Museums, towers and zoos want a hand-cranked souvenir coin press in their entrance halls. A visitor picks a design, pays 1 euro, adds a 5 cent coin and turns a crank. The coin comes out as a long oval medal that carries the chosen design. Children should be able to work it, and visitors should see it at work.

The machine stands unattended indoors at 10 to 35 °C, with no power supply. Floors are concrete or tile, and the site may drill them. Staff empty the takings and set the medal's thickness on site. Two people carry the machine in.

| Need | Target or limit |
|---|---|
| Yearly volume | 60 |
| Coin to be pressed | 5 cent: 21.25 × 1.67 mm, 3.92 g, copper-plated steel |
| Fee | 1 euro: 23.25 × 2.33 mm |
| Refused as fee | 20 cent (22.25 × 2.14 mm), 50 cent (24.25 × 2.38 mm) |
| Refused for pressing | 10 cent (19.75 × 1.93 mm) |
| Designs | 4 to choose from, each at least 25 × 17 mm |
| Medal thickness | adjustable over at least 0.3 mm |
| Force on the crank | 50 N at most |
| Turns to choose and press | 40 at most |
| Paying | 25 N at most; resets by itself |
| Height of all that visitors touch | 400 to 1,250 mm |
| Room, with the crank's sweep | 600 wide, 500 deep, 1,800 mm high |
| Mass | 90 kg at most |
| Rough hand on crank or coin entry | 200 N: no damage, no tipping |
| Pressing and driving parts | none within reach |

The designer's answer:

**Squeezing a steel coin by hand**

The coin holds 3.92 g / 7.9 g/cm³ = 496 mm³ of metal. Spread over an oval of 34 × 21 mm (561 mm²), that is 0.88 mm thick, and the oval covers a design of 25 × 17 mm.

Stamping the whole face at a mean pressure of 365 MPa takes 561 mm² × 365 MPa = 205 kN. Rolling works on a narrow strip. With rolls of 59.5 mm and a reduction from 1.67 to 0.75 mm, the contact is √(29.75 × 0.92) = 5.2 mm long and 21 mm wide, so 110 mm² × 365 MPa = 40 kN. Rolling wins by a factor of five. With the force about 2 mm ahead of the roll axes, the torque is 2 × 40 kN × 2 mm = 160 Nm. The thinnest medal, of 0.78 mm, takes 42 kN and 160 Nm × 1.02 / 0.92 = 177 Nm. The pressure is an assumption that trial coins must confirm.

**Four designs on one roll**

One die roll carries all four designs, so nobody changes tools. Its circumference of 187 mm gives each design 46.7 mm, enough for a 34 mm medal, or one of 39 mm at 0.78 mm thick, and a gap.

The coin meets the rolls at 11 degrees, which needs a friction of 0.2. Polished steel may offer 0.1, and rolls that bite at 0.1 would be about 236 mm across. Instead, a notch ahead of each design catches the coin's edge. It lies only 1.5 mm ahead, as the thickest medal is just 2.8 mm longer than the design. The thinnest therefore carries its design about 5 mm off its middle.

The rolls are O1 tool steel, turned, induction-hardened and ground. Each runs in two needle bearings of 67 kN static rating; at 21 kN each, the safety is 3.2. But the overhung 92-tooth wheel adds 2.7 kN × 102 / 70 = 4 kN to the die roll's front one, which leaves 67 / 25 = 2.7. Drawn cups usually need 3, so stronger bearings must be chosen. Bronze bushes on the same 28 mm journals, at a friction of 0.1, would add 2 × 40 kN × 0.1 × 14 mm = 112 Nm to the 160, so they lose.

**A frame that sets the medal's thickness**

Two stainless cheeks, 20 mm thick and 50 mm apart, carry the rolls. The die roll's bearings sit in the cheeks. The anvil roll's sit in blocks that slide in windows, each backed by an M12 bolt: 21 kN / 84 mm² = 250 MPa. Springs hold the blocks against the bolts. The gap is set from 0.5 to 1 mm, or 0.29 turn of the 1.75 mm pitch. The blocks are not tied together, so staff must also set the rolls parallel.

Both cheeks are the same piece. Bores and window are finished in one set-up, and the pillars' spigots line up one cheek with the other.

**Gearing for a child's arm**

The footprint allows a crank radius of 288 mm at most. At 50 N and 15% losses, the thinnest medal's 177 Nm still need 14.5:1. One gear pair with a 17-tooth pinion of module 1.5 would then need a wheel 372 mm across, which covers about nine tenths of the window's width. Two stages, 72/17 × 92/17 = 22.9:1, need wheels of 111 and 141 mm. With a 242 mm crank the hand gives 160 / (22.9 × 0.242 × 0.85) = 34 N.

The 92-tooth wheel sits on the die roll itself, so four tags on its face show which design comes next under a fixed pointer. No separate dial is needed. The last pinion's teeth carry up to 177 Nm / 69 mm = 2,570 N, about 410 MPa at the root, so they are hardened. A pair of equal gears behind the frame turns the anvil roll.

A ratchet stops reverse turning. If the rolls jam, a brass key between intermediate wheel and pinion shears: 4 × 7.5 mm × 220 MPa at 10.5 mm radius is 69 Nm there, or about 375 Nm on the rolls, 2.1 times the torque for the thinnest medal.

**Paying with two coins**

The coins stand upright in a slide that is pushed in 70 mm. The fee drops to a cash box behind a locked door, the small coin into a guide above the rolls. A ceiling 24 mm above the slide's floor refuses large coins. Each coin must also lift its own hinged dog, or the slide is barred at 45 mm. The dogs pass a fee from about 22.9 mm and a small coin from about 20.8 mm.

No pawl guards against half strokes, as it would hold a slide that is let go between 49 and 68 mm. A spring brings the slide back, except where a coin about to fall can wedge it, and a polyurethane buffer takes the blow at both ends.

**One coin for each design**

A coin dropped straight into the rolls could land between two designs. Linking the slide to the die would cure that, but visitors could then pay only at certain crank positions. Instead, a gate with two fingers holds the coin. A ring with four notches on the die roll lets one coin go each quarter turn, just before a design arrives. The next coin waits on the upper finger.

**Stacking it at hand height**

Gravity moves the coins, which fixes the order: slide at 1,078 mm, rolls at 885, cup mouth at 479. A medal falls through the deck and slides down a chute to the cup. Acrylic, 5 mm thick and bent from one sheet, closes the front and sides of the press.

The pedestal is folded 2 mm steel. To stand up to 200 N on the coin slide by weight alone, the machine would need 200 N × 1.09 m / 0.13 m = 1,680 N, or 171 kg, so the base has four holes for M10 floor anchors, reached through the rear door. The plate stands 24 mm off the floor and needs packers there.

**Making 60 a year**

No piece earns a mould or a press tool.

- Cabinet, chutes and levers are laser-cut, and folded where needed, with open shapes that a punch can reach.
- Gears are hobbed; the wheels' hexagons and keyway are broached.
- Slide and guide are milled from aluminium, with corners that suit the cutters.
- The slide's moving plate is nickel-plated brass.
- Bearings, bushes, locks, hinges, feet and screws are bought.

**Order of assembly**

1. Press bearings, bushes, pins and stud into the cheeks and blocks.
2. Bolt the pillars to the rear cheek, add blocks and rolls, and close with the front cheek.
3. Fit adjusters and sole plate, then gears, crank shaft and pawl.
4. Mount slide and guide as one unit, then the gate's lower finger and the fee chute.
5. Bolt the press to the deck. Bolt the pedestal to its base, add cash box and door, then bolt on the deck.
6. Add back panel, case and crank; the crank's pin is driven outside the case.
7. Fit lid and sign from inside, then hang the hatch. Set the gap through the hatchway, and shut the hatch to roll each trial coin.

**Check against the brief**

Five changes required here are not yet in the model: the clutch in the crank's hub, the guard over the tray, the crank lock worked by the hatch, stronger roll bearings and a coin drop that can't wedge.

- Designs: met, four of 25 × 17 mm. The medal's spread is to be tested.
- Thickness: not shown. The calculated 0.78 to 1.08 mm with full designs is just the 0.3 mm asked, and counts on the frame springing 0.15 mm. That is to be measured; if it is more, the rolls must be larger. The gap adjusts by 0.5 mm, but a medal thicker than about 496 mm³ / (π/4 × 29 × 21 mm) = 1.04 mm would no longer cover a whole design of 28 × 19 mm. With rolls of 59.4 mm, which start at 0.88 mm, that would leave about 0.16 mm. Hence the designs of 25 × 17 mm and the rolls of 59.5 mm. The thickest medal is 496 mm³ / (π/4 × 21 × 1.08 mm²) = 27.8 mm long; trials must show that the 2.8 mm to spare is enough for the notch's grip.
- Crank force: 34 N calculated, and 34 N × (0.92 + 0.1) / 0.92 = 38 N for a medal of 0.78 mm; to be tested with coins.
- Turns: met, 1.5 × 22.9 = 34.4 at most, of 40. Choosing takes up to a whole die turn, pressing less than half.
- Coins: both fit. 20 cent and 10 cent are refused, 0.65 and 1.05 mm too small for the dogs. 50 cent is only 0.25 mm too tall for the ceiling: to be tested. Only size is gauged, so a washer of the right size passes.
- Paying: about 11 N from the spring; friction is to be tested. Resetting is missed in part: a coin about to fall hangs between the end of its drop slot and the wall of its pocket. At a friction of 0.2 it wedges there in the last 11.6 mm × (1 − cos 22.6°) = 0.9 mm before it falls, and a slide let go then stays until pushed home. The slot's end and the pocket's wall must be reshaped to shed the coin; their angles are to be worked out. Trials must show that no part stroke frees the small coin without the fee, and that visitors don't let go in the 1 mm of stroke where only the fee has fallen.
- Heights: met, 449 mm at the tray behind the cup's mouth to 1,103 mm at the slide's tab, within 400 to 1,250 mm.
- Room: met, 544 × 430 × 1,588 mm of 600 × 500 × 1,800; the crank sweeps 507 mm.
- Mass: about 70 kg estimated, or 35 kg for each of two carriers, to be weighed.
- Temperature: met for the case. Over 25 K its acrylic outgrows the steel by 587 mm × 58 × 10⁻⁶ × 25 = 0.85 mm between the farthest screws; M4 in 5 mm holes leaves 1 mm.
- Rough hand: missed in part. The grip's M8 screw, of class 12.9, sees 200 N × 50 mm / 27 mm³ = 370 MPa, or about 740 MPa if pulled at the grip's end, the arm 200 N × 230 mm / 277 mm³ = 166 MPa and the coin slide's stand 8.6 Nm / 107 mm³ = 80 MPa; with yields of about 1,080, 650 and 210 MPa, all three are safe. But if the rolls jam, the key shears at about 75 N on the grip, and a new one needs crank, sign, lid and case off. A clutch in the crank's hub must slip first, between 50 N and the 69 Nm × 17/72 / 0.242 m = 67 N that would shear the key without friction; its size is to be worked out, and sample keys must be sheared. Standing free, the machine tips at about 690 N × 0.13 m / 1.09 m = 82 N pulled on the coin slide, so it must be anchored.
- Reach: missed in part. Gaps round crank and slide are 3.5 mm or less, and the rolls are about 360 mm above the cup's 66 × 36 mm mouth, beyond a sloping chute and an upright channel. For a child's arm ISO 13857 asks 900 mm, so a guard over the tray must leave a slot of 10 mm at most, which trial medals must clear. The chute drops the medals just behind the mouth, where the guard would catch them, so chute and tray must be laid out anew. Opening the hatch must lock the crank, or a visitor could turn it on the fingers of staff at the gears; the linkage is to be worked out.
- Volume: met, with no moulds or press tools, only simple jigs and a bending form.

design.py (build123d, millimetres) builds the pieces and their assembly, and ends with product, the parts list, where each made piece names the folder of its shop programs. Part 1 of 3:

FILE: design.py
"""Hand-cranked souvenir coin press: rolls a 5 cent coin into an oval medal with one of four designs."""
from math import acos, copysign, cos, degrees, pi, radians, sin, tan

from build123d import *


def polar(radius, angle):
    return Vector(radius * cos(radians(angle)), radius * sin(radians(angle)))


# ---- Cabinet
WIDTH, DEPTH = 420, 260
FRONT, REAR = -DEPTH / 2, DEPTH / 2
SHEET, THIN, PLATE = 2, 1.5, 3  # folded sheet; the bend radius is one thickness
BASE_W, BASE_D, BASE_T, BASE_TOP = 544, 320, 6, 30
FEET = [(x, y) for x in (-250, 250) for y in (-140, 140)]
FOOT_H = 12
ANCHORS = [(x, y) for x in (-140, 140) for y in (-100, 100)]  # holes for the site's M10 floor anchors, reached through the door
PEDESTAL_TOP = 672
PEDESTAL_H = PEDESTAL_TOP - BASE_TOP
LEDGE_W, LEDGE_L = 30, 176  # flanges at the top and foot of each side
LEDGE_HOLES = [(x, y) for x in (-188, 188) for y in (-80, 80)]
DOORWAY, DOOR_H, DOOR_Z = 350, 636, BASE_TOP + PEDESTAL_H / 2  # to the cash box
HATCHWAY, HATCH_H, HATCH_Z = 332, 572, 973  # to the press; the lid keeps the shut hatch from being lifted off
DOOR_LAP, DOOR_DEPTH, DOOR_Y = 14, 13.5, REAR + 13.8  # both are folded pans; their locks' cams pass 0.4 behind the frame
HINGE_R, HINGE_ZS = 5, (-230, 230)  # from half height
LOCK_IN, DOOR_LOCKS, HATCH_LOCKS = 23, (-230, 230), (-200, 246)  # from the frame's edge, and from half height
DOOR_STUD = (150, 646)  # under the deck's rail, so that the shut door can't be lifted off
CUP_X, CUP_Z, CUP_W, CUP_H, CUP_OUT, CUP_R = 128, 479, 70, 40, 15, 3
TRAY_W, TRAY_L, TRAY_WALLS, TRAY_SLOPE, TRAY_Z = 86, 100, (12, 60), 30, 450
CHUTE_W, CHUTE_L, CHUTE_WALL, CHUTE_SLOPE, CHUTE_AIM, CHUTE_LEAD = 62, 240, 25, 40, -25, 34
CASH_X, CASH_Z, CASH_W, CASH_L, CASH_H = -115, 560, 110, 160, 80
SHELF_W, SHELF_L, SHELF_WALL = 118, 180, 25
DECK_W, DECK_TOP, DECK_SKIRT, DECK_RAIL = 400, PEDESTAL_TOP + PLATE, 25, 340
GLASS, GLASS_R, GLASS_WASHER = 5, 6, 0.8
GLASS_IN = FRONT + GLASS
RIM_W, RIM_Z, RIM_H, RIM_T = 396, 653, 42, 4
RIM_SCREWS = [(x, 660) for x in (-150, 150)]
CASE_SCREWS = [(x, 686) for x in (-57, 57)]
SIDE_SCREWS = [(REAR - 14, z) for z in (740, 1220)]
LID_TOP, LID_H, LID_OVER = 1290, 27, 8
LID_SCREW = (FRONT + 35, LID_TOP - 17)  # one each side, put in from inside like the sign's
BACK_W, BACK_H, BACK_FLANGE = WIDTH - 2 * GLASS, 610, 24
BACK_SCREWS = [(x, REAR - 15) for x in (-150, 150)]
SIGN_W, SIGN_H, SIGN_T = 414, 325, 3
SIGN_SCREWS = [(x, LID_TOP - 17) for x in (-170, 0, 170)]
CARD_T = 0.5
POSTER_W, POSTER_H, POSTER_Z = 316, 283, 1056
CARD_W, CARD_H, CARD_X, CARD_Z = 95, 218, 150, 1151

# ---- Press: places are seen from the front, from the die roll's axis
DIE_X, DIE_Z = -63, 885
CHEEK_FRONT, CHEEK_T, CHEEK_GAP = -72, 20, 50
MID_Y = CHEEK_FRONT + CHEEK_T + CHEEK_GAP / 2
CHEEK_REAR = CHEEK_FRONT + 2 * CHEEK_T + CHEEK_GAP
CHEEK_YS = (CHEEK_FRONT + CHEEK_T / 2, CHEEK_REAR - CHEEK_T / 2)
SOLE_T, SOLE_OUT = 6, 35
CHEEK_LEFT, CHEEK_W, CHEEK_TOP = -72, 227, 54
CHEEK_RIGHT, CHEEK_MID, CHEEK_FOOT = CHEEK_LEFT + CHEEK_W, CHEEK_LEFT + CHEEK_W / 2, DECK_TOP + SOLE_T - DIE_Z
PILLARS = [Vector(CHEEK_MID + x, y) for y in (30, -171) for x in (-85, 85)]
SOLE_BOLTS = [(DIE_X + CHEEK_MID + x, MID_Y + y) for x in (-104, 104) for y in (-70, 70)]
CHEEK_SCREW_XS = (CHEEK_MID - 60, CHEEK_MID + 60)
CHEEK_SCREWS = [(DIE_X + x, y) for x in CHEEK_SCREW_XS for y in CHEEK_YS]
WINDOW_LEFT, WINDOW_W, WINDOW_H, WINDOW_R = 29, 67, 50, 5
BORE_POSITION, WINDOW_PLACE = 0.04, 0.025  # a zone's diameter, and plus or minus; bores and window are finished in one set-up
BLOCK_W, BLOCK_LIP, BLOCK_FLANGE, BLOCK_PLAY = 48, 4, 3, 0.08
PAD_W, PAD_H, PAD_T, PAD_SCREWS, PAD_THREAD = 18, 38, 2, [(-13, 0), (13, 0)], 6
SEAT_D, SEAT_DEPTH = 11, 2.5  # seats of the springs that part the rolls
ADJUSTER_L, ADJUSTER_PLAIN, ADJUSTER_PITCH = 90, 35, 1.75
ROLL_D, ROLL_W, ROLL_GAP, ROLL_OPEN = 59.5, 35, 0.5, 0.5  # the gap is set from 0.5 to 1.0, and springs 0.15 wider on a coin
DIE, ANVIL = Vector(0, 0), Vector(ROLL_D + ROLL_GAP, 0)
NIP = ANVIL.X / 2
ROLL_FORCE, ROLL_TORQUE, HAND = 42000, 177, 200  # N and Nm while the thinnest medal is rolled; N of a rough hand
DESIGNS, DESIGN_L, DESIGN_W, DESIGN_DEPTH = 4, 25, 17, 0.15  # length round the roll; the coin's 496 mm3 roll out to 34 x 21, 0.9 thick in the design
CATCH, CATCH_L, CATCH_W = polar(ROLL_D / 2 - 0.4, -27), 11, 3  # inner corner and size of the notch ahead of each design
DESIGN_TURN = -6  # brings the notches into time with the gate
JOURNAL_D, NEEDLE_OD, NEEDLE_SEAT = 28, 35, 34.97  # full-complement needle bearings HN2820 (C0 67 kN) in N7 bores
SHOULDER_D, NECK_D, NECK_R = 38, 27.2, 1.5  # a round relief at each shoulder
GEAR_HEX, HEX_BLANK = 22, 25.5  # the gears' broached bores across flats, and the rolls' ends as turned
HEX_PLAY = 0.2  # off the roll; a gear is centred by turning it against the flats, and then clamped by its nut
SHIM, END_PLAY = 1, 0.1  # shims are picked to give this play
WASHER_D = 26
RING_R, RING_T, RING_FLAT, NOTCH_R, NOTCH_DEPTH, NOTCH_LAG = 27, 6, 17, 10, 2.2, 1
EXIT_W, EXIT_WALL, EXIT_TOP, DROP = 44, 42, -32, 42
EXIT_SCREWS = [Vector(NIP, y) for y in (-52, -98)]

# ---- Drive: 72/17 x 92/17 = 22.9 turns of the crank to one of the die
MODULE, PINION, WHEEL, SELECTOR, THINNING = 1.5, 17, 72, 92, 0.07
COUPLING_MODULE, COUPLING, COUPLING_W = 2, 30, 24
STUD_LINE, CRANK_LINE = -68, -61
STUD = polar(MODULE * (SELECTOR + PINION) / 2, STUD_LINE)
CRANK = STUD + polar(MODULE * (WHEEL + PINION) / 2, CRANK_LINE)
SELECTOR_W, SELECTOR_L, SELECTOR_HUB = 14, 28, 40
WHEEL_W, WHEEL_BORE, PINION_L, PINION_BORE, STUD_D, STUD_L = 10, 21, 27, 14, 12, 30
KEY, KEY_L, KEY_FLOOR, KEYWAY, KEY_ROOF = 4, 7.5, 8.5, 4.05, 12.7  # brass; it shears at about 375 Nm on the rolls, 75 N on the grip
WHEEL_HOLE_D, WHEEL_HOLE_R, WHEEL_HOLE_ANGLE = 4, 38, 60
TAG_L, TAG_W, TAG_R, TAG_ANGLE = 41, 28, 46, 20  # with a tag at the pointer, the gate is shut and that design comes next
CHEEK_TAGS = [(Vector(129, y), turn) for y, turn in ((-1, 0), (-38, 90), (-82, 90), (-119, 0))]
SHAFT_D, BUSH_OD, BUSH_L, CRANK_PINION_W, NOSE_D, NOSE_L = 15, 21, 15, 13, 16, 61
HUB_Y, HUB_D, HUB_L, HUB_BORE_L, HUB_PIN = -100, 25, 69, 48, 40  # the pin lies across the hub, outside the case
COLLAR_D, COLLAR_T, COLLAR_AT = 44, 3, 32
ARM, ARM_AT, CRANK_R, ARM_END, ARM_SCREW_SEAT, ARM_THREAD = 12, 58, 242, 11, 8, 16
GRIP_L, GRIP_D, GRIP_ROOT_D, GRIP_R = 99, 23, 20, 3
GRIP_BORE, GRIP_SINK_D, GRIP_SINK, GRIP_SCREW = 8.3, 14, 8.4, 110
RATCHET_TEETH, RATCHET_R, RATCHET_ROOT, RATCHET_HOOK = 18, 20, 16.5, 1.5
RATCHET_T, SQUARE, SQUARE_L = 6, 11, 5.7  # the ratchet sits on a square of the crank shaft
LEVER_T, PIVOT_D, PIVOT_COLLAR, PIN_SEAT, HOOK_D = 4, 8, 2.5, 16, 2
POST_D, POST_SEAT, POST_COLLAR = 4, 6, 1.2  # a hollow punch presses a spring post in by its collar
LEVER_OUT = PIVOT_COLLAR + 0.1
PAWL_AT, PAWL_L, PAWL_HOOK = Vector(33, -112), 30, Vector(-17, -6)
GATE_AT, GATE_HOOK, GATE_NOSE_R, GATE_SWING = Vector(18, 35), Vector(1.5, 12), 3, 8.7
FINGER_TIP, UPPER_FINGER, LOWER_FINGER = 8.8, (76, 2.5), (51.3, 4)  # from the gate's pivot: tips, and height and width of each
YOKE_Z, YOKE_H, YOKE_LEFT, YOKE_LEG, YOKE_LEG_W = 95, 9, -25, 20.5, 6  # the lower finger reaches through the guide above the passage, and in from its right
YOKE_SCREWS = [(x, YOKE_Z) for x in (-20, -11)]
GATE_NOSE = polar(RING_R + GATE_NOSE_R, 40) - GATE_AT
PULL_L, GATE_PULL, PAWL_PULL = 52, -8, 143  # lever springs, from hook to post
GATE_POST = GATE_AT + GATE_HOOK + polar(PULL_L, GATE_PULL)
PAWL_POST = PAWL_AT + PAWL_HOOK + polar(PULL_L, PAWL_PULL)
CRANK_POSE, PAWL_POSE = -7, -8.3

# ---- Coin path: places on the slide are from its centre line and its floor
SLOT_PITCH = 6
SLOTS = [k * SLOT_PITCH for k in (-1.5, -0.5, 0.5, 1.5)]  # fee, two blanks, small coin
SLIDE_X, SLIDE_Z, STROKE = DIE_X + NIP - SLOTS[3], 1078, 70
SLIDE_FRONT, SLIDE_NECK, SLIDE_REAR, SLIDE_W, SLIDE_WIDE = -232, -102, -2, 38, 68
SLIDE_FLOOR, RAIL_H, TRACK_W, TRACK_H, TRACK_OPEN = 5, 13, 32, 10, 25
SLIDER_W, SLIDER_T, TAB_W, TAB_H, TAB_T = TRACK_W - 0.3, TRACK_H - 0.2, 17, 25, 4
COIN_Y, FEE_POCKET, COIN_POCKET = -142, (25, 2.6), (23, 2)  # for coins of 23.25 x 2.33 and 21.25 x 1.67
DROP_Y, SLOT_W, BLANK_DEPTH = COIN_Y + STROKE, 3, 1
LANES = (SLOTS[0], SLOTS[3])
DROP_FRONTS, DROP_REAR = (-88.5, -86), DROP_Y + 13  # the fee falls at 66 of the stroke, the small coin at 67
GROOVE_FRONT, GROOVE_REAR, GROOVE = -229, -105, 7.4  # room for the return spring and the buffer
BUFFER_W, BUFFER_T, BUFFER_NECK, BUFFER_SEAT = 6.6, 6, 3.3, 6.5  # its neck is squeezed into a slot in the slider's end wall
BUFFER_FRONT, BUFFER_REAR = GROOVE_REAR - 8, SLIDE_NECK + 4
STOP_YS = (BUFFER_FRONT - 2.5, BUFFER_REAR + STROKE + 2.5)
SPRING_HOLE = (0, STOP_YS[0] - 7.5)  # a pin through the floor holds the spring back while the front stop screw goes in
BRIDGE_FRONT, BRIDGE_W, BRIDGE_T, BRIDGE_SLOT_H, BLANK_L = -124, 34, 15, 11, 6
BRIDGE_TAIL, BRIDGE_REAR = -24, 8
FLARE_W, FLARE_L = 4.4, 3  # mouths of the bridge's slots
BRIDGE_SCREWS = [(x, y) for x in (-27, 27) for y in (-80, -34)]
CAP_W, CAP_L, CAP_T, CAP_Y = 25, 19, 1, -114
DOG_Y, DOG_Z, DOG_T, DOG_BOSS, DOG_BORE, DOG_PIN, DOG_PIN_SEAT = -2, 21, 2.5, 4.5, 4.05, 32, 3.97
DOG_NOSE, DOG_TOOTH, DOG_BELLY = Vector(-102, -2.8), Vector(-55, -13.8), -5  # front corners of its gauging faces, from the pin
LAND_L, LAND_W, LAND_DEPTH = 27, 4, 1.2  # the slider's top passes a fee from 22.9 across, this lower land a small coin from 20.8
DOG_LIFTS, DOG_MOST = (3.1, 1.9), 3.4  # degrees: on coins of 23.25 and 21.25, and at the cap
DOG_WINDOW = (-119, -46)
FACE_W, FACE_FOOT, FACE_TOP, LABEL_W, LABEL_H = 78, -35, 31, 74, 42
FACE_SCREWS, FACE_THREAD = [(x, RAIL_H + BRIDGE_T / 2) for x in (-24, 24)], 11
POINTER_W, POINTER_L, POINTER_TIP, POINTER_LAP = 20, 74, 30, 14
GUIDE_T, PASSAGE_W, PASSAGE_T, GUIDE_TONGUE, GUIDE_FOOT, RAMP_END = 4, 23, 3, 31, -39, 6  # too narrow for two coins abreast
RAMP, MOUTH_W = 60, 29
GUIDE_X = DIE_X + NIP - PASSAGE_T / 2
GUIDE_SCREWS = [(-36, 17), (30, 17), (30, 116), (-10, 116)]
STAND_T, STAND_H, STAND_FOOT, STAND_HEAD, STAND_SCREW_X = 4, SLIDE_Z - SLIDE_FLOOR - DIE_Z - CHEEK_TOP, 34, 24, 56
STAND_SCREWS = [(27, y) for y in (-60, -16)]
FEE_FRONT, FEE_W, FEE_D, FEE_TOP, FEE_REACH, FEE_ROOF_KNEE, FEE_ROOF = -91, 32, 35, 185, 96, 75, 53
FEE_KNEE, FEE_FLOOR = 62, 48  # the floor runs 5 degrees flatter than the roof, to lie 28 under the fee's slot
FEE_SCREW_YS = (-140, 0)
FEE_WASHER = 1  # the chute stands off the rear cheek on washers, clear of the front one, so that only the pillars set the cheeks
FEE_X = CHEEK_LEFT - FEE_WASHER

UP, DOWN = (Align.CENTER, Align.CENTER, Align.MIN), (Align.CENTER, Align.CENTER, Align.MAX)
ABOVE, RIGHT_OF = (Align.CENTER, Align.MIN), (Align.MIN, Align.CENTER)

# ---- Turned outlines: (diameter, length) from the rear end forward, but from the seat rearward for the levers' pins and posts
BODY_L = CHEEK_GAP - 2 * (SHIM + END_PLAY)
DIE_SHOULDER = (BODY_L - ROLL_W) / 2
GEAR_AT = CHEEK_GAP / 2 + CHEEK_T + 1


def roll_end(shoulder, gear_w):
    """From the barrel outward: shoulder, stock for the relief, journal, gear seat and M8 thread."""
    journal = GEAR_AT - ROLL_W / 2 - shoulder - NECK_R
    return [(SHOULDER_D, shoulder), (NECK_D + 2 * NECK_R, NECK_R), (JOURNAL_D, journal), (HEX_BLANK, gear_w - 0.5), (6, 2.5), (8, 10)]


DIE_STEPS = [*roll_end(DIE_SHOULDER, COUPLING_W)[::-1], (ROLL_D, ROLL_W), *roll_end(DIE_SHOULDER, SELECTOR_L)]
ANVIL_SHOULDER = DIE_SHOULDER - BLOCK_FLANGE
ANVIL_END = roll_end(ANVIL_SHOULDER, COUPLING_W)
ANVIL_STEPS = [*ANVIL_END[::-1], (ROLL_D, ROLL_W), *ANVIL_END[:3]]
ROLL_START = -ROLL_W / 2 - sum(length for _, length in ANVIL_END)
PILLAR_END = [(11.97, CHEEK_T - 3), (7.5, 3), (10, 10)]
PILLAR_STEPS = [*PILLAR_END[::-1], (20, CHEEK_GAP), *PILLAR_END]
STUD_STEPS = [(18, 3), (STUD_D + 0.04, CHEEK_T), (STUD_D - 0.04, STUD_L), (6, 2.5), (8, 8)]
SHAFT_L = CHEEK_REAR - CHEEK_FRONT + 2 * (SHIM + END_PLAY)
SHAFT_STEPS = [(SHAFT_D - 0.04, SQUARE_L + SHAFT_L), (MODULE * (PINION + 2), CRANK_PINION_W), (NOSE_D - 0.05, NOSE_L)]
SHAFT_Y = CHEEK_REAR + SHIM + END_PLAY
HUB_STEPS = [(HUB_D, COLLAR_AT), (COLLAR_D, COLLAR_T), (HUB_D, HUB_L - COLLAR_AT - COLLAR_T)]
PIVOT_STEPS = [(PIVOT_D + 0.04, PIN_SEAT), (12, PIVOT_COLLAR), (PIVOT_D - 0.06, LEVER_T + 0.3), (6, 0.8), (PIVOT_D - 0.06, 1.5)]
POST_STEPS = [(POST_D + 0.02, POST_SEAT), (10, POST_COLLAR), (5, LEVER_OUT + LEVER_T / 2 - 0.5 - POST_COLLAR), (3, 1), (5, 2)]


# ---- Features that several pieces share
def turned(start, steps, edge=0.5):
    """A stepped round piece along z, with chamfered ends."""
    with BuildPart() as piece:
        for d, length in steps:
            with Locations((0, 0, start)):
                Cylinder(d / 2, length, align=UP)
            start += length
        rims = piece.edges().filter_by(GeomType.CIRCLE).group_by(Axis.Z)
        chamfer(rims[0] + rims[-1], edge)
    return piece.part


def ring(bore, outside, length):
    with BuildPart() as piece:
        with BuildSketch():
            Circle(outside / 2)
            Circle(bore / 2, mode=Mode.SUBTRACT)
        extrude(amount=length)
    return piece.part


def panel(w, h, t, holes=(), d=0, corner=1):
    with BuildPart() as piece:
        with BuildSketch():
            RectangleRounded(w, h, corner)
            if holes:
                with Locations(*holes):
                    Circle(d / 2, mode=Mode.SUBTRACT)
        extrude(amount=t)
    return piece.part


def flange(a, b, height, t, lap=0):
    """A flange bent up (down, if its height is negative) from the edge a-b of a flat that lies to the left; lap closes a box's corners."""
    run = Vector(b) - Vector(a)
    edge = Plane(a, x_dir=run.cross(Vector(0, 0, 1)), z_dir=-run)
    with BuildPart() as piece:
        with BuildSketch(edge), Locations((0, 2 * t)):
            Circle(2 * t)
            Circle(t, mode=Mode.SUBTRACT)
            Rectangle(2 * t, 2 * t, align=(Align.MIN, Align.MAX), mode=Mode.INTERSECT)
        extrude(amount=-run.length)
        with BuildSketch(edge.offset(lap)), Locations((t, 2 * t)):
            Rectangle(t, abs(height) - 2 * t, align=Align.MIN)
        extrude(amount=-run.length - 2 * lap)
        if height < 0:
            mirror(about=Plane.XY.offset(t / 2), mode=Mode.REPLACE)
    return piece.part


def pan(w, d, height, t):
    """An open box with closed corners."""
    x, y = w / 2 - 2 * t, d / 2 - 2 * t
    with BuildPart() as piece:
        Box(2 * x, 2 * y, t, align=UP)
        for side in (-1, 1):
            add(flange((side * x, side * y), (-side * x, side * y), height, t, lap=2 * t))
            add(flange((side * x, -side * y), (side * x, side * y), height, t, lap=t - 0.3))
    return piece.part


def trough(w, length, walls, t, lean=0):
    """A channel along +y; its walls' ends at y = 0 lean back."""
    x = w / 2 - 2 * t
    with BuildPart() as piece:
        Box(2 * x, length, t, align=(Align.CENTER, Align.MIN, Align.MIN))
        add(flange((-x, length), (-x, 0), walls[0], t))
        add(flange((x, 0), (x, length), walls[1], t))
        if lean:
            with BuildSketch(Plane.YZ):
                Polygon((0, 2 * t), ((max(walls) - 2 * t) * tan(radians(lean)), max(walls)), (0, max(walls)), align=None)
            extrude(amount=w, both=True, mode=Mode.SUBTRACT)
    return piece.part


def gear_outline(module, teeth):
    """20 degree involute teeth, the first on +x."""
    pitch, pressure = module * teeth / 2, radians(20)

    def half_angle(r):
        roll = acos(min(pitch * cos(pressure) / r, 1))
        return degrees((pi * module / 2 - THINNING) / (2 * pitch) + tan(pressure) - pressure - tan(roll) + roll)

    radii = [pitch + module * k / 3 for k in range(-3, 4)]
    with BuildLine() as tooth:
        rise = Spline([polar(r, -half_angle(r)) for r in radii])
        fall = Spline([polar(r, half_angle(r)) for r in radii])
        ThreePointArc(rise @ 1, (radii[-1], 0), fall @ 1)
        ThreePointArc(fall @ 0, polar(pitch - 1.25 * module, 180 / teeth), (rise @ 0).rotate(Axis.Z, 360 / teeth))
    return Face(Wire([edge.rotate(Axis.Z, 360 * n / teeth) for n in range(teeth) for edge in tooth.edges()]))


def gear_hexagon(play=0):
    with BuildSketch() as shape:
        RegularPolygon((GEAR_HEX - play) / 2, 6, major_radius=False)
    return shape.sketch


def groove(x, start, end, w=SLOT_W):
    """A slot with round ends, along y."""
    with BuildSketch() as shape, Locations((x, (start + end) / 2)):
        SlotOverall(end - start, w, rotation=90)
    return shape.sketch

def flatted(d, flat):
    """A round with one flat, toward +x."""
    with BuildSketch() as shape:
        Circle(d / 2)
        with Locations((flat, 0)):
            Rectangle(d, d, align=RIGHT_OF, mode=Mode.SUBTRACT)
    return shape.sketch


# ---- Cabinet
def make_base_plate():
    with BuildPart() as base:
        add(panel(BASE_W, BASE_D, BASE_T, FEET, 9, corner=3))
        with Locations(*LEDGE_HOLES):
            Hole(3)  # M6
        with Locations(*ANCHORS):
            Hole(6)
    return base.part

def make_pedestal():
    """Folded round from jamb to jamb; z is from half height."""
    side, jamb, top = WIDTH / 2, DOORWAY / 2, PEDESTAL_H / 2
    with BuildPart() as pedestal:
        with BuildSketch():
            with BuildLine():
                FilletPolyline((0, FRONT), (side, FRONT), (side, REAR), (jamb, REAR), radius=2 * SHEET)
                offset(amount=SHEET, side=Side.LEFT)
            make_face()
        extrude(amount=top)
        with Locations((side, 0, top)):
            Box(4 * SHEET, LEDGE_L, 2 * SHEET, align=DOWN, mode=Mode.SUBTRACT)
            with GridLocations(0, LEDGE_L + SHEET, 1, 2):
                Box(4 * SHEET, SHEET, 3 * SHEET, align=DOWN, mode=Mode.SUBTRACT)  # bend reliefs
        with Locations(Plane((side, 0, top - 2 * SHEET), x_dir=(0, 0, 1), z_dir=(-1, 0, 0))):
            add(flange((0, -LEDGE_L / 2), (0, LEDGE_L / 2), LEDGE_W, SHEET))
        mirror(about=Plane.YZ)
        mirror(about=Plane.XY)
        with Locations(*LEDGE_HOLES):
            Hole(3.2)  # M5 clinch nuts
            Cylinder(3.5, top, align=DOWN, mode=Mode.SUBTRACT)  # M6 screws
        with BuildSketch(Plane.XZ.offset(-FRONT)), Locations((CUP_X, CUP_Z - BASE_TOP - top)):
            RectangleRounded(CUP_W + 0.4, CUP_H + 0.4, CUP_R)
        extrude(amount=-SHEET, mode=Mode.SUBTRACT)
    return pedestal.part


def make_cup_mouth():
    with BuildPart() as mouth:
        with BuildSketch():
            RectangleRounded(CUP_W, CUP_H, CUP_R)
            RectangleRounded(CUP_W - 2 * SHEET, CUP_H - 2 * SHEET, CUP_R - SHEET, mode=Mode.SUBTRACT)
        extrude(amount=CUP_OUT + SHEET)
    return mouth.part


def make_cup_tray():
    return trough(TRAY_W, TRAY_L, TRAY_WALLS, THIN, lean=TRAY_SLOPE)


def make_medal_chute():
    return trough(CHUTE_W, CHUTE_L, (CHUTE_WALL, CHUTE_WALL), THIN, lean=90 - CHUTE_SLOPE)


def make_shelf():
    return trough(SHELF_W, SHELF_L, (SHELF_WALL, SHELF_WALL), THIN)


def make_cash_box():
    return pan(CASH_W, CASH_L, CASH_H, THIN)


def locked_pan(way, h, locks):
    """Laps an opening of that width, and takes two cam locks 19 x 16."""
    with BuildPart() as door:
        add(pan(way + 2 * DOOR_LAP, h, DOOR_DEPTH, SHEET))
        for z in locks:
            with BuildSketch(), Locations((LOCK_IN - way / 2, z)):
                Circle(9.6)
                Rectangle(20, 16.2, mode=Mode.INTERSECT)
        extrude(amount=SHEET, mode=Mode.SUBTRACT)
    return door.part


def make_door():
    with BuildPart() as door:
        add(locked_pan(DOORWAY, DOOR_H, DOOR_LOCKS))
        with Locations((DOOR_STUD[0], DOOR_STUD[1] - DOOR_Z)):
            Hole(2.5)  # M5 clinch stud
    return door.part


def make_hatch():
    return locked_pan(HATCHWAY, HATCH_H, HATCH_LOCKS)


def make_deck():
    front, rear = GLASS_IN + RIM_T + 2 * PLATE, REAR - SHEET - 2 * PLATE
    with BuildPart() as deck:
        with BuildSketch():
            with Locations((0, front)):
                Rectangle(DECK_W, rear - front, align=ABOVE)
            for places, d in ((LEDGE_HOLES, 6), (SOLE_BOLTS, 9), (CHEEK_SCREWS, 16), (BACK_SCREWS, 3)):
                with Locations(*places):
                    Circle(d / 2, mode=Mode.SUBTRACT)
            with Locations((DIE_X + NIP, MID_Y)):  # the medal's way down
                RectangleRounded(DROP + 2, DROP + 2, 3, mode=Mode.SUBTRACT)
            with Locations((DIE_X + FEE_X - FEE_W / 2, FEE_FRONT + FEE_D / 2)):  # the fee's way down
                RectangleRounded(FEE_W - 1, FEE_D - 1, 2, mode=Mode.SUBTRACT)
        extrude(amount=PLATE)
        add(flange((-DECK_W / 2, front), (DECK_W / 2, front), -DECK_SKIRT, PLATE))
        add(flange((DECK_RAIL / 2, rear), (-DECK_RAIL / 2, rear), -DECK_SKIRT, PLATE))
        with Locations(Plane.XZ.offset(-front)), Locations(*[(x, z - PEDESTAL_TOP) for x, z in RIM_SCREWS]):
            Cylinder(1.5, 2 * PLATE, align=UP, mode=Mode.SUBTRACT)  # M3
    return deck.part


def make_rim():
    with BuildPart() as rim:
        with BuildSketch():
            RectangleRounded(RIM_W, RIM_H, 1, align=ABOVE)
            for places, d in ((RIM_SCREWS, 3.6), (CASE_SCREWS, 4)):
                with Locations(*[(x, z - RIM_Z) for x, z in places]):
                    Circle(d / 2, mode=Mode.SUBTRACT)
        extrude(amount=RIM_T)
    return rim.part


def make_back_panel():
    x, foot = BACK_W / 2 - 2 * SHEET, 2 * SHEET
    with BuildPart() as back:
        with BuildSketch():
            with Locations((0, foot)):
                Rectangle(2 * x, BACK_H - foot, align=ABOVE)
            with Locations(*[(u, z - DECK_TOP) for u, z in SIGN_SCREWS]):
                Circle(2.25, mode=Mode.SUBTRACT)
            with Locations((0, HATCH_Z - DECK_TOP)):
                RectangleRounded(HATCHWAY, HATCH_H - 2 * DOOR_LAP, 5, mode=Mode.SUBTRACT)
        extrude(amount=SHEET)
        for a, b in (((-x, BACK_H), (-x, foot)), ((-x, foot), (x, foot)), ((x, foot), (x, BACK_H))):
            add(flange(a, b, BACK_FLANGE, SHEET))
        with Locations(Plane.YZ), Locations(*[(z - DECK_TOP, REAR - y) for y, z in SIDE_SCREWS]):
            Hole(2.7)  # M4 clinch nuts
        with Locations(Plane.XZ), Locations(*[(u, REAR - y) for u, y in BACK_SCREWS]):
            Hole(1.8)
    return back.part


def make_case():
    """Bent from acrylic, as the laser chars polycarbonate"""
    side, rear = WIDTH / 2, REAR - SHEET
    with BuildPart() as case:
        with BuildSketch():
            with BuildLine():
                FilletPolyline((-side, rear), (-side, FRONT), (side, FRONT), (side, rear), radius=GLASS_R + GLASS)
                offset(amount=GLASS, side=Side.LEFT)
            make_face()
        extrude(amount=LID_TOP - SHEET - PEDESTAL_TOP)
        with BuildSketch(Plane.XZ.offset(-FRONT)), Locations((0, -PEDESTAL_TOP)):
            with Locations(CRANK + Vector(DIE_X, DIE_Z)):
                Circle(HUB_D / 2 + 1.5)
            with Locations((SLIDE_X, SLIDE_Z - SLIDE_FLOOR - 1)):
                RectangleRounded(SLIDE_W + 3, SLIDE_FLOOR + TAB_H + 2, 2, align=ABOVE)
            with Locations(*CASE_SCREWS):
                Circle(2.5)
        extrude(amount=-GLASS, mode=Mode.SUBTRACT)
        with Locations(Plane.YZ), Locations(*[(y, z - PEDESTAL_TOP) for y, z in (*SIDE_SCREWS, LID_SCREW)]):
            Hole(2.5)
    return case.part


LID_W, LID_D = WIDTH + 2 * LID_OVER, DEPTH + LID_OVER + SHEET
LID_AT = Vector(0, REAR + SHEET - LID_D / 2, LID_TOP - SHEET)


def make_lid():
    with BuildPart() as lid:
        add(pan(LID_W, LID_D, -LID_H, SHEET))
        with Locations(Plane.XZ.offset(-LID_D / 2)), Locations(*[(x, z - LID_AT.Z) for x, z in SIGN_SCREWS]):
            Cylinder(2.25, SHEET, align=UP, mode=Mode.SUBTRACT)
        with Locations(Plane.YZ), Locations((LID_SCREW[0] - LID_AT.Y, LID_SCREW[1] - LID_AT.Z)):
            Hole(3.55)  # M4 clinch standoffs
    return lid.part


SIGN_Z = LID_TOP - LID_H + SIGN_H / 2


def make_sign():
    return panel(SIGN_W, SIGN_H, SIGN_T, [(x, z - SIGN_Z) for x, z in SIGN_SCREWS], 5.4, corner=3)  # M4 clinch nuts


def make_poster():
    return panel(POSTER_W, POSTER_H, CARD_T)


def make_instruction_card():
    return panel(CARD_W, CARD_H, CARD_T, corner=3)


def make_design_tag():
    """Shows which design is next at the pointer."""
    with BuildPart() as tag:
        with BuildSketch():
            Ellipse(TAG_L / 2, TAG_W / 2)
        extrude(amount=CARD_T)
    return tag.part


# ---- Press
def make_sole_plate():
    with BuildPart() as sole:
        with BuildSketch():
            RectangleRounded(CHEEK_W, CHEEK_REAR - CHEEK_FRONT + 2 * SOLE_OUT, 2)
            with Locations((-DIE_X - CHEEK_MID, -MID_Y)), Locations(*SOLE_BOLTS, *CHEEK_SCREWS):
                Circle(4.5, mode=Mode.SUBTRACT)
            with Locations((NIP - CHEEK_MID, 0)):
                RectangleRounded(DROP, DROP, 3, mode=Mode.SUBTRACT)
        extrude(amount=SOLE_T)
    return sole.part


CHEEK_BORES = [([DIE], NEEDLE_SEAT), ([CRANK], BUSH_OD), ([STUD, *PILLARS], STUD_D), ([GATE_AT, PAWL_AT], PIVOT_D), ([GATE_POST, PAWL_POST], POST_D)]
CHEEK_TAPS = [  # in the edges: place, direction, thread, depth
    ((CHEEK_RIGHT, 0), (-1, 0, 0), 12, CHEEK_RIGHT - WINDOW_LEFT - WINDOW_W),
    ((STAND_SCREW_X, CHEEK_TOP), (0, -1, 0), 6, 18),
    *[((x, CHEEK_FOOT), (0, 1, 0), 8, 20) for x in CHEEK_SCREW_XS],
    *[((CHEEK_LEFT, y), (1, 0, 0), 5, 15) for y in FEE_SCREW_YS]]


def cheek_outline():
    with BuildSketch() as outline:
        with Locations((CHEEK_MID, CHEEK_FOOT)):
            RectangleRounded(CHEEK_W, CHEEK_TOP - CHEEK_FOOT, 2, align=ABOVE)
        with Locations((WINDOW_LEFT + SEAT_DEPTH, 0)):
            RectangleRounded(4 * SEAT_DEPTH, SEAT_D + 2, 1, mode=Mode.SUBTRACT)
    return outline.sketch


def cheek_window():
    with BuildSketch() as window, Locations((WINDOW_LEFT, 0)):
        RectangleRounded(WINDOW_W, WINDOW_H, WINDOW_R, align=RIGHT_OF)
    return window.sketch


def make_cheek():
    """Both cheeks are alike, so that their bores lie in line."""
    with BuildPart() as cheek:
        with BuildSketch():
            add(cheek_outline())
            add(cheek_window(), mode=Mode.SUBTRACT)
            for places, d in [*CHEEK_BORES, (EXIT_SCREWS, 5)]:
                with Locations(*places):
                    Circle(d / 2, mode=Mode.SUBTRACT)
        extrude(amount=CHEEK_T)
        for at, way, d, depth in CHEEK_TAPS:
            with Locations(Plane((*at, CHEEK_T / 2), z_dir=way)):
                Cylinder(d / 2, depth, align=UP, mode=Mode.SUBTRACT)
        with Locations(Plane((CHEEK_RIGHT, 0, CHEEK_T / 2), z_dir=(1, 0, 0))):
            Hole(6.25, ADJUSTER_PLAIN)
    return cheek.part


def make_pillar():
    return turned(-sum(length for _, length in PILLAR_STEPS) / 2, PILLAR_STEPS, 1)


PAD_FACE = Plane((BLOCK_W / 2, 0, CHEEK_T / 2), x_dir=(0, 1, 0), z_dir=(1, 0, 0))


def make_bearing_block():
    """Slides in the window; its flange lies inside the cheek."""
    with BuildPart() as block:
        Box(BLOCK_W, WINDOW_H - BLOCK_PLAY, CHEEK_T, align=UP)
        Box(BLOCK_W, WINDOW_H + 2 * BLOCK_LIP, BLOCK_FLANGE, align=DOWN)
        Hole(NEEDLE_SEAT / 2)
        with Locations(Plane((-BLOCK_W / 2, 0, CHEEK_T / 2), z_dir=(-1, 0, 0))):
            Hole(SEAT_D / 2, SEAT_DEPTH)
        with Locations(PAD_FACE), Locations(*PAD_SCREWS):
            Hole(1.5, PAD_THREAD)  # M3
    return block.part


def make_pressure_pad():
    """Hard, for the adjuster's tip."""
    return panel(PAD_H, PAD_W, PAD_T, PAD_SCREWS, 3.4)


def plain_roll(steps, shoulder, seats):
    """With its round reliefs, and a hexagon for each gear; a seat's length is negative at the rear."""
    neck = ROLL_W / 2 + shoulder + NECK_R
    with BuildPart() as roll:
        add(turned(ROLL_START, steps, 1))
        with Locations((0, 0, -neck), (0, 0, neck)):
            Torus(NECK_D / 2 + NECK_R, NECK_R, mode=Mode.SUBTRACT)
        for length in seats:
            with BuildSketch(Plane.XY.offset(copysign(GEAR_AT, length))):
                Circle(JOURNAL_D / 2)
                add(gear_hexagon(HEX_PLAY), mode=Mode.SUBTRACT)
            extrude(amount=length, mode=Mode.SUBTRACT)
    return roll.part


def make_die_roll():
    """Four oval recesses, each behind a notch that draws the coin in."""
    with BuildPart() as recess:
        with BuildSketch(Plane.YZ):
            Ellipse(ROLL_D / 2 * sin(DESIGN_L / ROLL_D), DESIGN_W / 2)  # without the site's artwork, which is laser-engraved into its polished floor
        extrude(amount=ROLL_D)
        Cylinder(ROLL_D / 2 - DESIGN_DEPTH, ROLL_W, mode=Mode.SUBTRACT)
        with BuildSketch(Plane.YZ.offset(CATCH.X)), Locations((CATCH.Y - CATCH_W / 2, 0)):
            SlotOverall(CATCH_L, CATCH_W, rotation=90)
        extrude(amount=CATCH_W)
    with BuildPart() as roll:
        add(plain_roll(DIE_STEPS, DIE_SHOULDER, (-COUPLING_W, SELECTOR_L)))
        with PolarLocations(0, DESIGNS):
            add(Rot(0, 0, DESIGN_TURN) * recess.part, mode=Mode.SUBTRACT)
        with Locations((RING_FLAT, 0, ROLL_W / 2)):  # drives the timing ring
            Box(SHOULDER_D, SHOULDER_D, DIE_SHOULDER, align=(Align.MIN, Align.CENTER, Align.MIN), mode=Mode.SUBTRACT)
    return roll.part


def make_anvil_roll():
    return plain_roll(ANVIL_STEPS, ANVIL_SHOULDER, (-COUPLING_W,))


def make_timing_ring():
    """One notch a design lets the coin go when that design's catch is 14 degrees above the nip; the rolls bite at 11."""
    with BuildPart() as cam:
        with BuildSketch() as outline:
            Circle(RING_R)
            with PolarLocations(RING_R - NOTCH_DEPTH + NOTCH_R, DESIGNS, NOTCH_LAG):
                Circle(NOTCH_R, mode=Mode.SUBTRACT)
            fillet([v for v in outline.vertices() if abs(v.center().length - RING_R) < 0.01 and abs(v.Y) > 0.01], 5)
            add(flatted(SHOULDER_D + 0.2, RING_FLAT + 0.1), mode=Mode.SUBTRACT)
        extrude(amount=RING_T)
    return cam.part


def make_coupling_gear():
    with BuildPart() as gear:
        with BuildSketch():
            add(gear_outline(COUPLING_MODULE, COUPLING))
            add(gear_hexagon(), mode=Mode.SUBTRACT)
        extrude(amount=COUPLING_W)
    return gear.part


def make_end_washer():
    return ring(8.5, WASHER_D, PLATE)


EXIT_L = EXIT_TOP - CHEEK_FOOT - 1


def make_exit_slide():
    with BuildPart() as slide:
        add(trough(EXIT_W, EXIT_L, (EXIT_WALL, EXIT_WALL), THIN))
        with Locations(*[(0, at.Y - EXIT_TOP + EXIT_L) for at in EXIT_SCREWS]):
            Hole(2.75)
    return slide.part


# ---- Drive
def make_selector_wheel():
    with BuildPart() as wheel:
        with BuildSketch(Plane.XY.offset(SELECTOR_L)):
            add(gear_outline(MODULE, SELECTOR))
            with PolarLocations(WHEEL_HOLE_R, 3, WHEEL_HOLE_ANGLE):
                Circle(WHEEL_HOLE_D / 2, mode=Mode.SUBTRACT)
        extrude(amount=-SELECTOR_W)
        Cylinder(SELECTOR_HUB / 2, SELECTOR_L, align=UP)
        extrude(gear_hexagon(), SELECTOR_L, mode=Mode.SUBTRACT)
    return wheel.part


def make_intermediate_wheel():
    with BuildPart() as wheel:
        with BuildSketch():
            add(gear_outline(MODULE, WHEEL))
            Circle(WHEEL_BORE / 2, mode=Mode.SUBTRACT)
            Rectangle(KEY_ROOF, KEYWAY, align=RIGHT_OF, mode=Mode.SUBTRACT)
            with PolarLocations(WHEEL_HOLE_R, 3):
                Circle(WHEEL_HOLE_D / 2, mode=Mode.SUBTRACT)
        extrude(amount=WHEEL_W)
    return wheel.part


WHEEL_SEAT, KEYSEAT_END = WHEEL_BORE - 0.06, WHEEL_W - 0.2


def make_intermediate_pinion():
    with BuildPart() as pinion:
        Cylinder(WHEEL_SEAT / 2, WHEEL_W, align=UP)  # carries the wheel
        with BuildSketch(Plane.YZ.offset(KEY_FLOOR)):
            SlotOverall(2 * KEYSEAT_END, KEYWAY, rotation=90)
        extrude(amount=KEY, mode=Mode.SUBTRACT)
        with BuildSketch(Plane.XY.offset(WHEEL_W)):
            add(gear_outline(MODULE, PINION))
        extrude(amount=PINION_L - WHEEL_W)
        Hole(PINION_BORE / 2)
    return pinion.part


def make_shear_key():
    """Gives way before the gears if the rolls stall; a pull against the pawl doesn't reach it."""
    with BuildPart() as key:
        Box(KEY, KEY, KEY_L, align=UP)
    return key.part


def make_stud():
    return turned(-STUD_STEPS[0][1], STUD_STEPS, 1)


SHAFT_PIN, SHAFT_THREAD = SHAFT_Y - HUB_Y + HUB_PIN, 14

def make_crank_shaft():
    """Its pinion is cut from the solid."""
    with BuildPart() as shaft:
        add(turned(-SQUARE_L, SHAFT_STEPS))
        with BuildSketch(Plane.XY.offset(SHAFT_L)):
            Circle(MODULE * PINION)
            add(gear_outline(MODULE, PINION), mode=Mode.SUBTRACT)
        extrude(amount=CRANK_PINION_W, mode=Mode.SUBTRACT)
        with BuildSketch():
            Circle(SHAFT_D)
            Rectangle(SQUARE, SQUARE, mode=Mode.SUBTRACT)
        extrude(amount=-SQUARE_L, mode=Mode.SUBTRACT)
        with Locations(Plane.YZ), Locations((0, SHAFT_PIN)):
            Hole(2.5)
        with Locations((0, 0, -SQUARE_L)):
            Cylinder(2.5, SHAFT_THREAD, align=UP, mode=Mode.SUBTRACT)  # M5
    return shaft.part

ARM_POCKET = (ARM + 0.1, ARM + 4.5, 2.2)


def make_crank_hub():
    with BuildPart() as hub:
        add(turned(0, HUB_STEPS))
        Cylinder(NOSE_D / 2, HUB_BORE_L, align=UP, mode=Mode.SUBTRACT)
        with BuildSketch(Plane.XZ.offset(1)), Locations((0, ARM_AT)):
            RectangleRounded(*ARM_POCKET)
        extrude(amount=HUB_D, mode=Mode.SUBTRACT)
        with Locations(Plane.YZ), Locations((0, HUB_PIN)):
            Hole(2.5)
        with Locations(Plane((0, HUB_D / 2, ARM_AT), z_dir=(0, 1, 0))):
            CounterBoreHole(3.3, 5.5, HUB_D / 2 - ARM_SCREW_SEAT, HUB_D)
    return hub.part


def make_crank_arm():
    """From the hub's axis along -y."""
    with BuildPart() as arm:
        with BuildSketch(Plane.XZ.offset(1)):
            RectangleRounded(ARM, ARM, 0.5)
        extrude(amount=CRANK_R + ARM_END - 1)
        with Locations(Plane((0, -1, 0), z_dir=(0, 1, 0))):
            Hole(3, ARM_THREAD)  # M6
        with Locations((0, -CRANK_R)):
            Hole(4)  # M8
    return arm.part


def make_grip():
    with BuildPart() as grip:
        Cone(GRIP_ROOT_D / 2, GRIP_D / 2, GRIP_L, align=UP)
        fillet(grip.edges().filter_by(GeomType.CIRCLE), GRIP_R)
        with Locations((0, 0, GRIP_L)):
            CounterBoreHole(GRIP_BORE / 2, GRIP_SINK_D / 2, GRIP_SINK)
    return grip.part


def make_ratchet():
    with BuildPart() as ratchet:
        with BuildSketch() as outline:
            tooth = ((RATCHET_R, 0), (RATCHET_ROOT, -RATCHET_HOOK))  # undercut, so that it draws the pawl in
            Polygon(*[polar(r, 360 * n / RATCHET_TEETH + lag) for n in range(RATCHET_TEETH) for r, lag in tooth], align=None)
            fillet(outline.vertices().sort_by_distance((0, 0))[:RATCHET_TEETH], 0.5)
            RectangleRounded(SQUARE + 0.2, SQUARE + 0.2, 0.8, mode=Mode.SUBTRACT)
        extrude(amount=RATCHET_T)
    return ratchet.part


def make_pawl():
    """Drops behind the ratchet's teeth, so that the crank only turns clockwise."""
    with BuildPart() as pawl:
        with BuildSketch() as outline:
            Circle(PIVOT_D)
            Polygon((0, -7), (PAWL_L - 8, 2), (PAWL_L, 0), (PAWL_L - 4.4, 12), (0, 7), align=None)
            fillet(outline.vertices().sort_by(Axis.X)[-1], 0.5)
            SlotCenterPoint(PAWL_HOOK / 2, PAWL_HOOK, 6)
        extrude(amount=LEVER_T)
        for at, d in (((0, 0), PIVOT_D), (PAWL_HOOK, HOOK_D)):
            with Locations(at):
                Hole(d / 2)
    return pawl.part


def make_pivot_pin():
    return turned(-PIN_SEAT, PIVOT_STEPS, 0.3)


def make_spring_post():
    return turned(-POST_SEAT, POST_STEPS, 0.3)


# ---- Coin path
def make_gate():
    """Its nose drops into the ring's notches. The upper finger then goes between the waiting coin and the next, before the lower one lets go."""
    (z, w), top, under = UPPER_FINGER, YOKE_Z + YOKE_H / 2, YOKE_Z - YOKE_H / 2
    with BuildPart() as gate:
        with BuildSketch():
            Circle(7)
            SlotCenterPoint(GATE_NOSE / 2, GATE_NOSE, 2 * GATE_NOSE_R)
            Polygon((-6, 0), (6, 0), (-7, top), (YOKE_LEFT, top), (YOKE_LEFT, under), (-14, under), align=None)
            with Locations((0, z)):
                RectangleRounded(2 * FINGER_TIP, w, 1)
        extrude(amount=LEVER_T)
        for places, d in (([(0, 0)], PIVOT_D), ([GATE_HOOK], HOOK_D), (YOKE_SCREWS, 3)):
            with Locations(*places):
                Hole(d / 2)
    return gate.part


def make_gate_finger():
    """The lower finger, on which the coin waits; it is screwed to the gate once the guide is on."""
    (z, w), top, under, right = LOWER_FINGER, YOKE_Z + YOKE_H / 2, YOKE_Z - YOKE_H / 2, YOKE_LEG + YOKE_LEG_W
    with BuildPart() as finger:
        with BuildSketch() as outline:
            Polygon((YOKE_LEFT, top), (YOKE_LEFT, under), (YOKE_LEG, under), (YOKE_LEG, z + w / 2), (FINGER_TIP, z + w / 2), (FINGER_TIP, z - w / 2), (right, z - w / 2), (right, top), align=None)
            fillet(outline.vertices(), 0.8)
        extrude(amount=PLATE)
        with Locations(*YOKE_SCREWS):
            Hole(1.7)
    return finger.part


GUIDE_ENTRY, GUIDE_TOP = DROP_Y - 1 - MID_Y, STAND_H - 0.5
GATE_BACK, GATE_SINK = LEVER_OUT + LEVER_T - CHEEK_GAP / 2, CHEEK_TOP - GATE_AT.Y + 0.7
GATE_WINDOWS = [(GATE_BACK + y, z - GATE_SINK, h + 5) for y, (z, h) in ((PLATE / 2, LOWER_FINGER), (-LEVER_T / 2, UPPER_FINGER), (PLATE / 2, (YOKE_Z, YOKE_H)))]


def guide_outline():
    """Seen from the right, from the middle between the cheeks' tops."""
    front, rear, tongue = GUIDE_ENTRY - GUIDE_TONGUE / 2, 38, GUIDE_TONGUE / 2
    with BuildSketch() as outline:
        Polygon((front, GUIDE_TOP), (front, 36), (GUIDE_ENTRY, 2), (-tongue, 2), (-tongue, GUIDE_FOOT), (tongue, GUIDE_FOOT), (tongue, 2), (rear, 2), (rear, GUIDE_TOP), align=None)
        fillet(outline.vertices(), 2)
        with Locations(*GUIDE_SCREWS):
            Circle(2.25, mode=Mode.SUBTRACT)
        for y, z, h in GATE_WINDOWS:
            with Locations((y, z)):
                RectangleRounded(LEVER_T + 2, h, 1, mode=Mode.SUBTRACT)
    return outline.sketch


def passage():
    """Down from the slide, along a ramp past the gate, and down to the nip."""
    with BuildSketch() as way:
        with BuildLine():
            FilletPolyline((GUIDE_ENTRY, GUIDE_TOP + 8), (GUIDE_ENTRY, RAMP_END - GUIDE_ENTRY * tan(radians(RAMP))), (0, RAMP_END), (0, GUIDE_FOOT - 8), radius=16)
            offset(amount=PASSAGE_W / 2)
        make_face()
        with Locations((GUIDE_ENTRY, GUIDE_TOP)):
            Polygon((-PASSAGE_W / 2, -16), (PASSAGE_W / 2, -16), (MOUTH_W / 2, 8), (MOUTH_W / 2, 24), (-MOUTH_W / 2, 24), (-MOUTH_W / 2, 8), align=None)
    return way.sketch


def make_coin_guide():
    with BuildPart() as guide:
        extrude(guide_outline(), GUIDE_T)
        extrude(passage(), PASSAGE_T, dir=(0, 0, 1), mode=Mode.SUBTRACT)
    return guide.part


def make_guide_cover():
    with BuildPart() as cover:
        extrude(guide_outline(), THIN)
    return cover.part


STAND_X = GUIDE_X + GUIDE_T


def make_slide_stand():
    half = (CHEEK_REAR - CHEEK_FRONT) / 2
    with BuildPart() as stand:
        with BuildSketch():
            with Locations((0, STAND_H / 2)):
                Rectangle(2 * half, STAND_H - 4 * STAND_T)
            with Locations(*GUIDE_SCREWS):
                Circle(2, mode=Mode.SUBTRACT)  # M4
            with Locations((GATE_BACK, LOWER_FINGER[0] - GATE_SINK - 6)):
                RectangleRounded(2 * LEVER_T + 3, YOKE_Z - LOWER_FINGER[0] + 14, 2, align=ABOVE, mode=Mode.SUBTRACT)
        extrude(amount=STAND_T)
        add(flange((-half, 2 * STAND_T), (half, 2 * STAND_T), STAND_FOOT, STAND_T))
        add(flange((half, STAND_H - 2 * STAND_T), (-half, STAND_H - 2 * STAND_T), STAND_HEAD, STAND_T))
        with Locations(Plane.XZ), Locations(*[(y - MID_Y, DIE_X + STAND_SCREW_X - STAND_X) for y in CHEEK_YS]):
            Hole(3.3, STAND_T)
        with Locations(Plane.XZ.offset(STAND_T - STAND_H)), Locations(*[(y - MID_Y, SLIDE_X + x - STAND_X) for x, y in STAND_SCREWS]):
            Hole(2.75, STAND_T)
    return stand.part


def dog_leg(inset):
    """The fee chute's outline, anticlockwise from its inner foot; x is from its inner wall."""
    foot = CHEEK_FOOT - SOLE_T + 1
    inner = Vector(-inset, FEE_KNEE + inset * tan(radians(90 - FEE_FLOOR) / 2))
    outer = Vector(inset - FEE_W, FEE_ROOF_KNEE - inset * tan(radians(90 - FEE_ROOF) / 2))
    floor_top = Vector(FEE_REACH, inner.Y + (FEE_REACH - inner.X) * tan(radians(FEE_FLOOR)))
    roof_top = Vector(outer.X + (FEE_TOP - outer.Y) / tan(radians(FEE_ROOF)), FEE_TOP)
    return [Vector(inner.X, foot), inner, floor_top, Vector(FEE_REACH, FEE_TOP), roof_top, outer, Vector(outer.X, foot)]


def make_fee_chute():
    """Its inner wall runs back along both cheeks."""
    foot, knee, top, _, outer_top, outer_knee, outer_foot = corners = dog_leg(2 * THIN)
    with BuildPart() as chute:
        with BuildSketch():
            Polygon(*corners, align=None)
        extrude(amount=THIN)
        add(flange(foot, knee - Vector(0, 0.75 * FEE_D), FEE_FRONT - CHEEK_REAR, THIN))
        gap = (outer_top - outer_knee).normalized() * 0.5
        for a, b in ((knee, top), (outer_top, outer_knee + gap), (outer_knee - Vector(0, gap.length), outer_foot)):
            add(flange(a, b, -FEE_D, THIN))
        with Locations(Plane.YZ), Locations(*[(y, FEE_FRONT + THIN - CHEEK_YS[1]) for y in FEE_SCREW_YS]):
            Hole(2.75)
    return chute.part


def make_fee_chute_back():
    with BuildPart() as back:
        with BuildSketch():
            Polygon(*dog_leg(THIN + 0.2), align=None)
        extrude(amount=THIN)
    return back.part


def slide_plan(nose, front, rear, shoulders, radius):
    """Narrow in front of the face plate, wide between the shoulders."""
    with BuildSketch() as plan:
        for w, (start, end) in ((nose, (front, rear)), (SLIDE_WIDE, shoulders)):
            with Locations((0, start)):
                RectangleRounded(w, end - start, 1, align=ABOVE)
        fillet([v for v in plan.vertices() if round(2 * abs(v.X), 3) == nose and round(v.Y, 3) in shoulders], radius)
    return plan.sketch


BODY_PLAN = (SLIDE_W, SLIDE_FRONT, SLIDE_REAR, (SLIDE_NECK + 8, SLIDE_REAR), 6.5)
BRIDGE_PLAN = (BRIDGE_W, BRIDGE_FRONT, BRIDGE_REAR, (SLIDE_NECK, BRIDGE_TAIL), 2.1)


def make_slide_body():
    with BuildPart() as body:
        with BuildSketch(Plane.XY.offset(-SLIDE_FLOOR)):
            add(slide_plan(*BODY_PLAN))
            add([groove(x, front, DROP_REAR) for x, front in zip(LANES, DROP_FRONTS)], mode=Mode.SUBTRACT)
            with Locations(SPRING_HOLE):
                Circle(1.5, mode=Mode.SUBTRACT)
            with Locations(*BRIDGE_SCREWS, *STAND_SCREWS, *[(0, y) for y in STOP_YS]):
                Circle(2.5, mode=Mode.SUBTRACT)  # M5
        extrude(amount=SLIDE_FLOOR + RAIL_H)
        with BuildSketch(Plane.XZ):
            Rectangle(TRACK_W, TRACK_H, align=ABOVE)
            Rectangle(TRACK_OPEN, RAIL_H, align=ABOVE)
        extrude(amount=-SLIDE_FRONT, mode=Mode.SUBTRACT)
    return body.part


def make_slider():
    with BuildPart() as slider:
        with BuildSketch():
            with Locations((0, SLIDE_FRONT)):
                Rectangle(SLIDER_W, SLIDE_NECK - SLIDE_FRONT, align=ABOVE)
            for x, pocket in ((SLOTS[0], FEE_POCKET), (SLOTS[3], COIN_POCKET)):
                with Locations((x, COIN_Y)):
                    SlotOverall(*pocket, rotation=90, mode=Mode.SUBTRACT)
        extrude(amount=SLIDER_T)
        with Locations((0, SLIDE_FRONT)):
            Box(TAB_W, TAB_T, TAB_H, align=(Align.CENTER, Align.MIN, Align.MIN))
        with BuildSketch(Plane.XY.offset(SLIDER_T)), Locations((SLOTS[1], COIN_Y), (SLOTS[2], COIN_Y)):
            SlotOverall(FEE_POCKET[0], SLOT_W, rotation=90)
        extrude(amount=-BLANK_DEPTH, mode=Mode.SUBTRACT)
        extrude(groove(0, GROOVE_FRONT, GROOVE_REAR, GROOVE), GROOVE, mode=Mode.SUBTRACT)
        extrude(groove(0, BUFFER_FRONT, BUFFER_REAR), BUFFER_SEAT, mode=Mode.SUBTRACT)
        extrude(Pos(0, 0, SLIDER_T) * groove(LANES[1], SLIDE_NECK - LAND_L, SLIDE_NECK + LAND_W, LAND_W), -LAND_DEPTH, mode=Mode.SUBTRACT)
    return slider.part


def make_slide_buffer():
    """A head on each side of the slider's end wall meets a stop screw."""
    with BuildPart() as buffer:
        with BuildSketch():
            with Locations((0, BUFFER_FRONT)):
                RectangleRounded(BUFFER_W, BUFFER_REAR - BUFFER_FRONT, 0.5, align=ABOVE)
            add(groove(0, GROOVE_FRONT, GROOVE_REAR, GROOVE), mode=Mode.INTERSECT)
            with Locations((0, BUFFER_FRONT)):
                Rectangle(BUFFER_NECK, SLIDE_NECK - BUFFER_FRONT, align=ABOVE)
            with Locations((0, SLIDE_NECK)):
                RectangleRounded(BUFFER_W, BUFFER_REAR - SLIDE_NECK, 0.5, align=ABOVE)
        extrude(amount=BUFFER_T)
    return buffer.part


BRIDGE_SLOT_ENDS = [DROP_REAR, BRIDGE_FRONT + BLANK_L, BRIDGE_FRONT + BLANK_L, DROP_REAR]
DOG_REST, PIN_Z = DOG_Z + DOG_BELLY - RAIL_H, DOG_Z - RAIL_H

BRIDGE_WINDOWS = [(x, *DOG_WINDOW) for x in LANES]
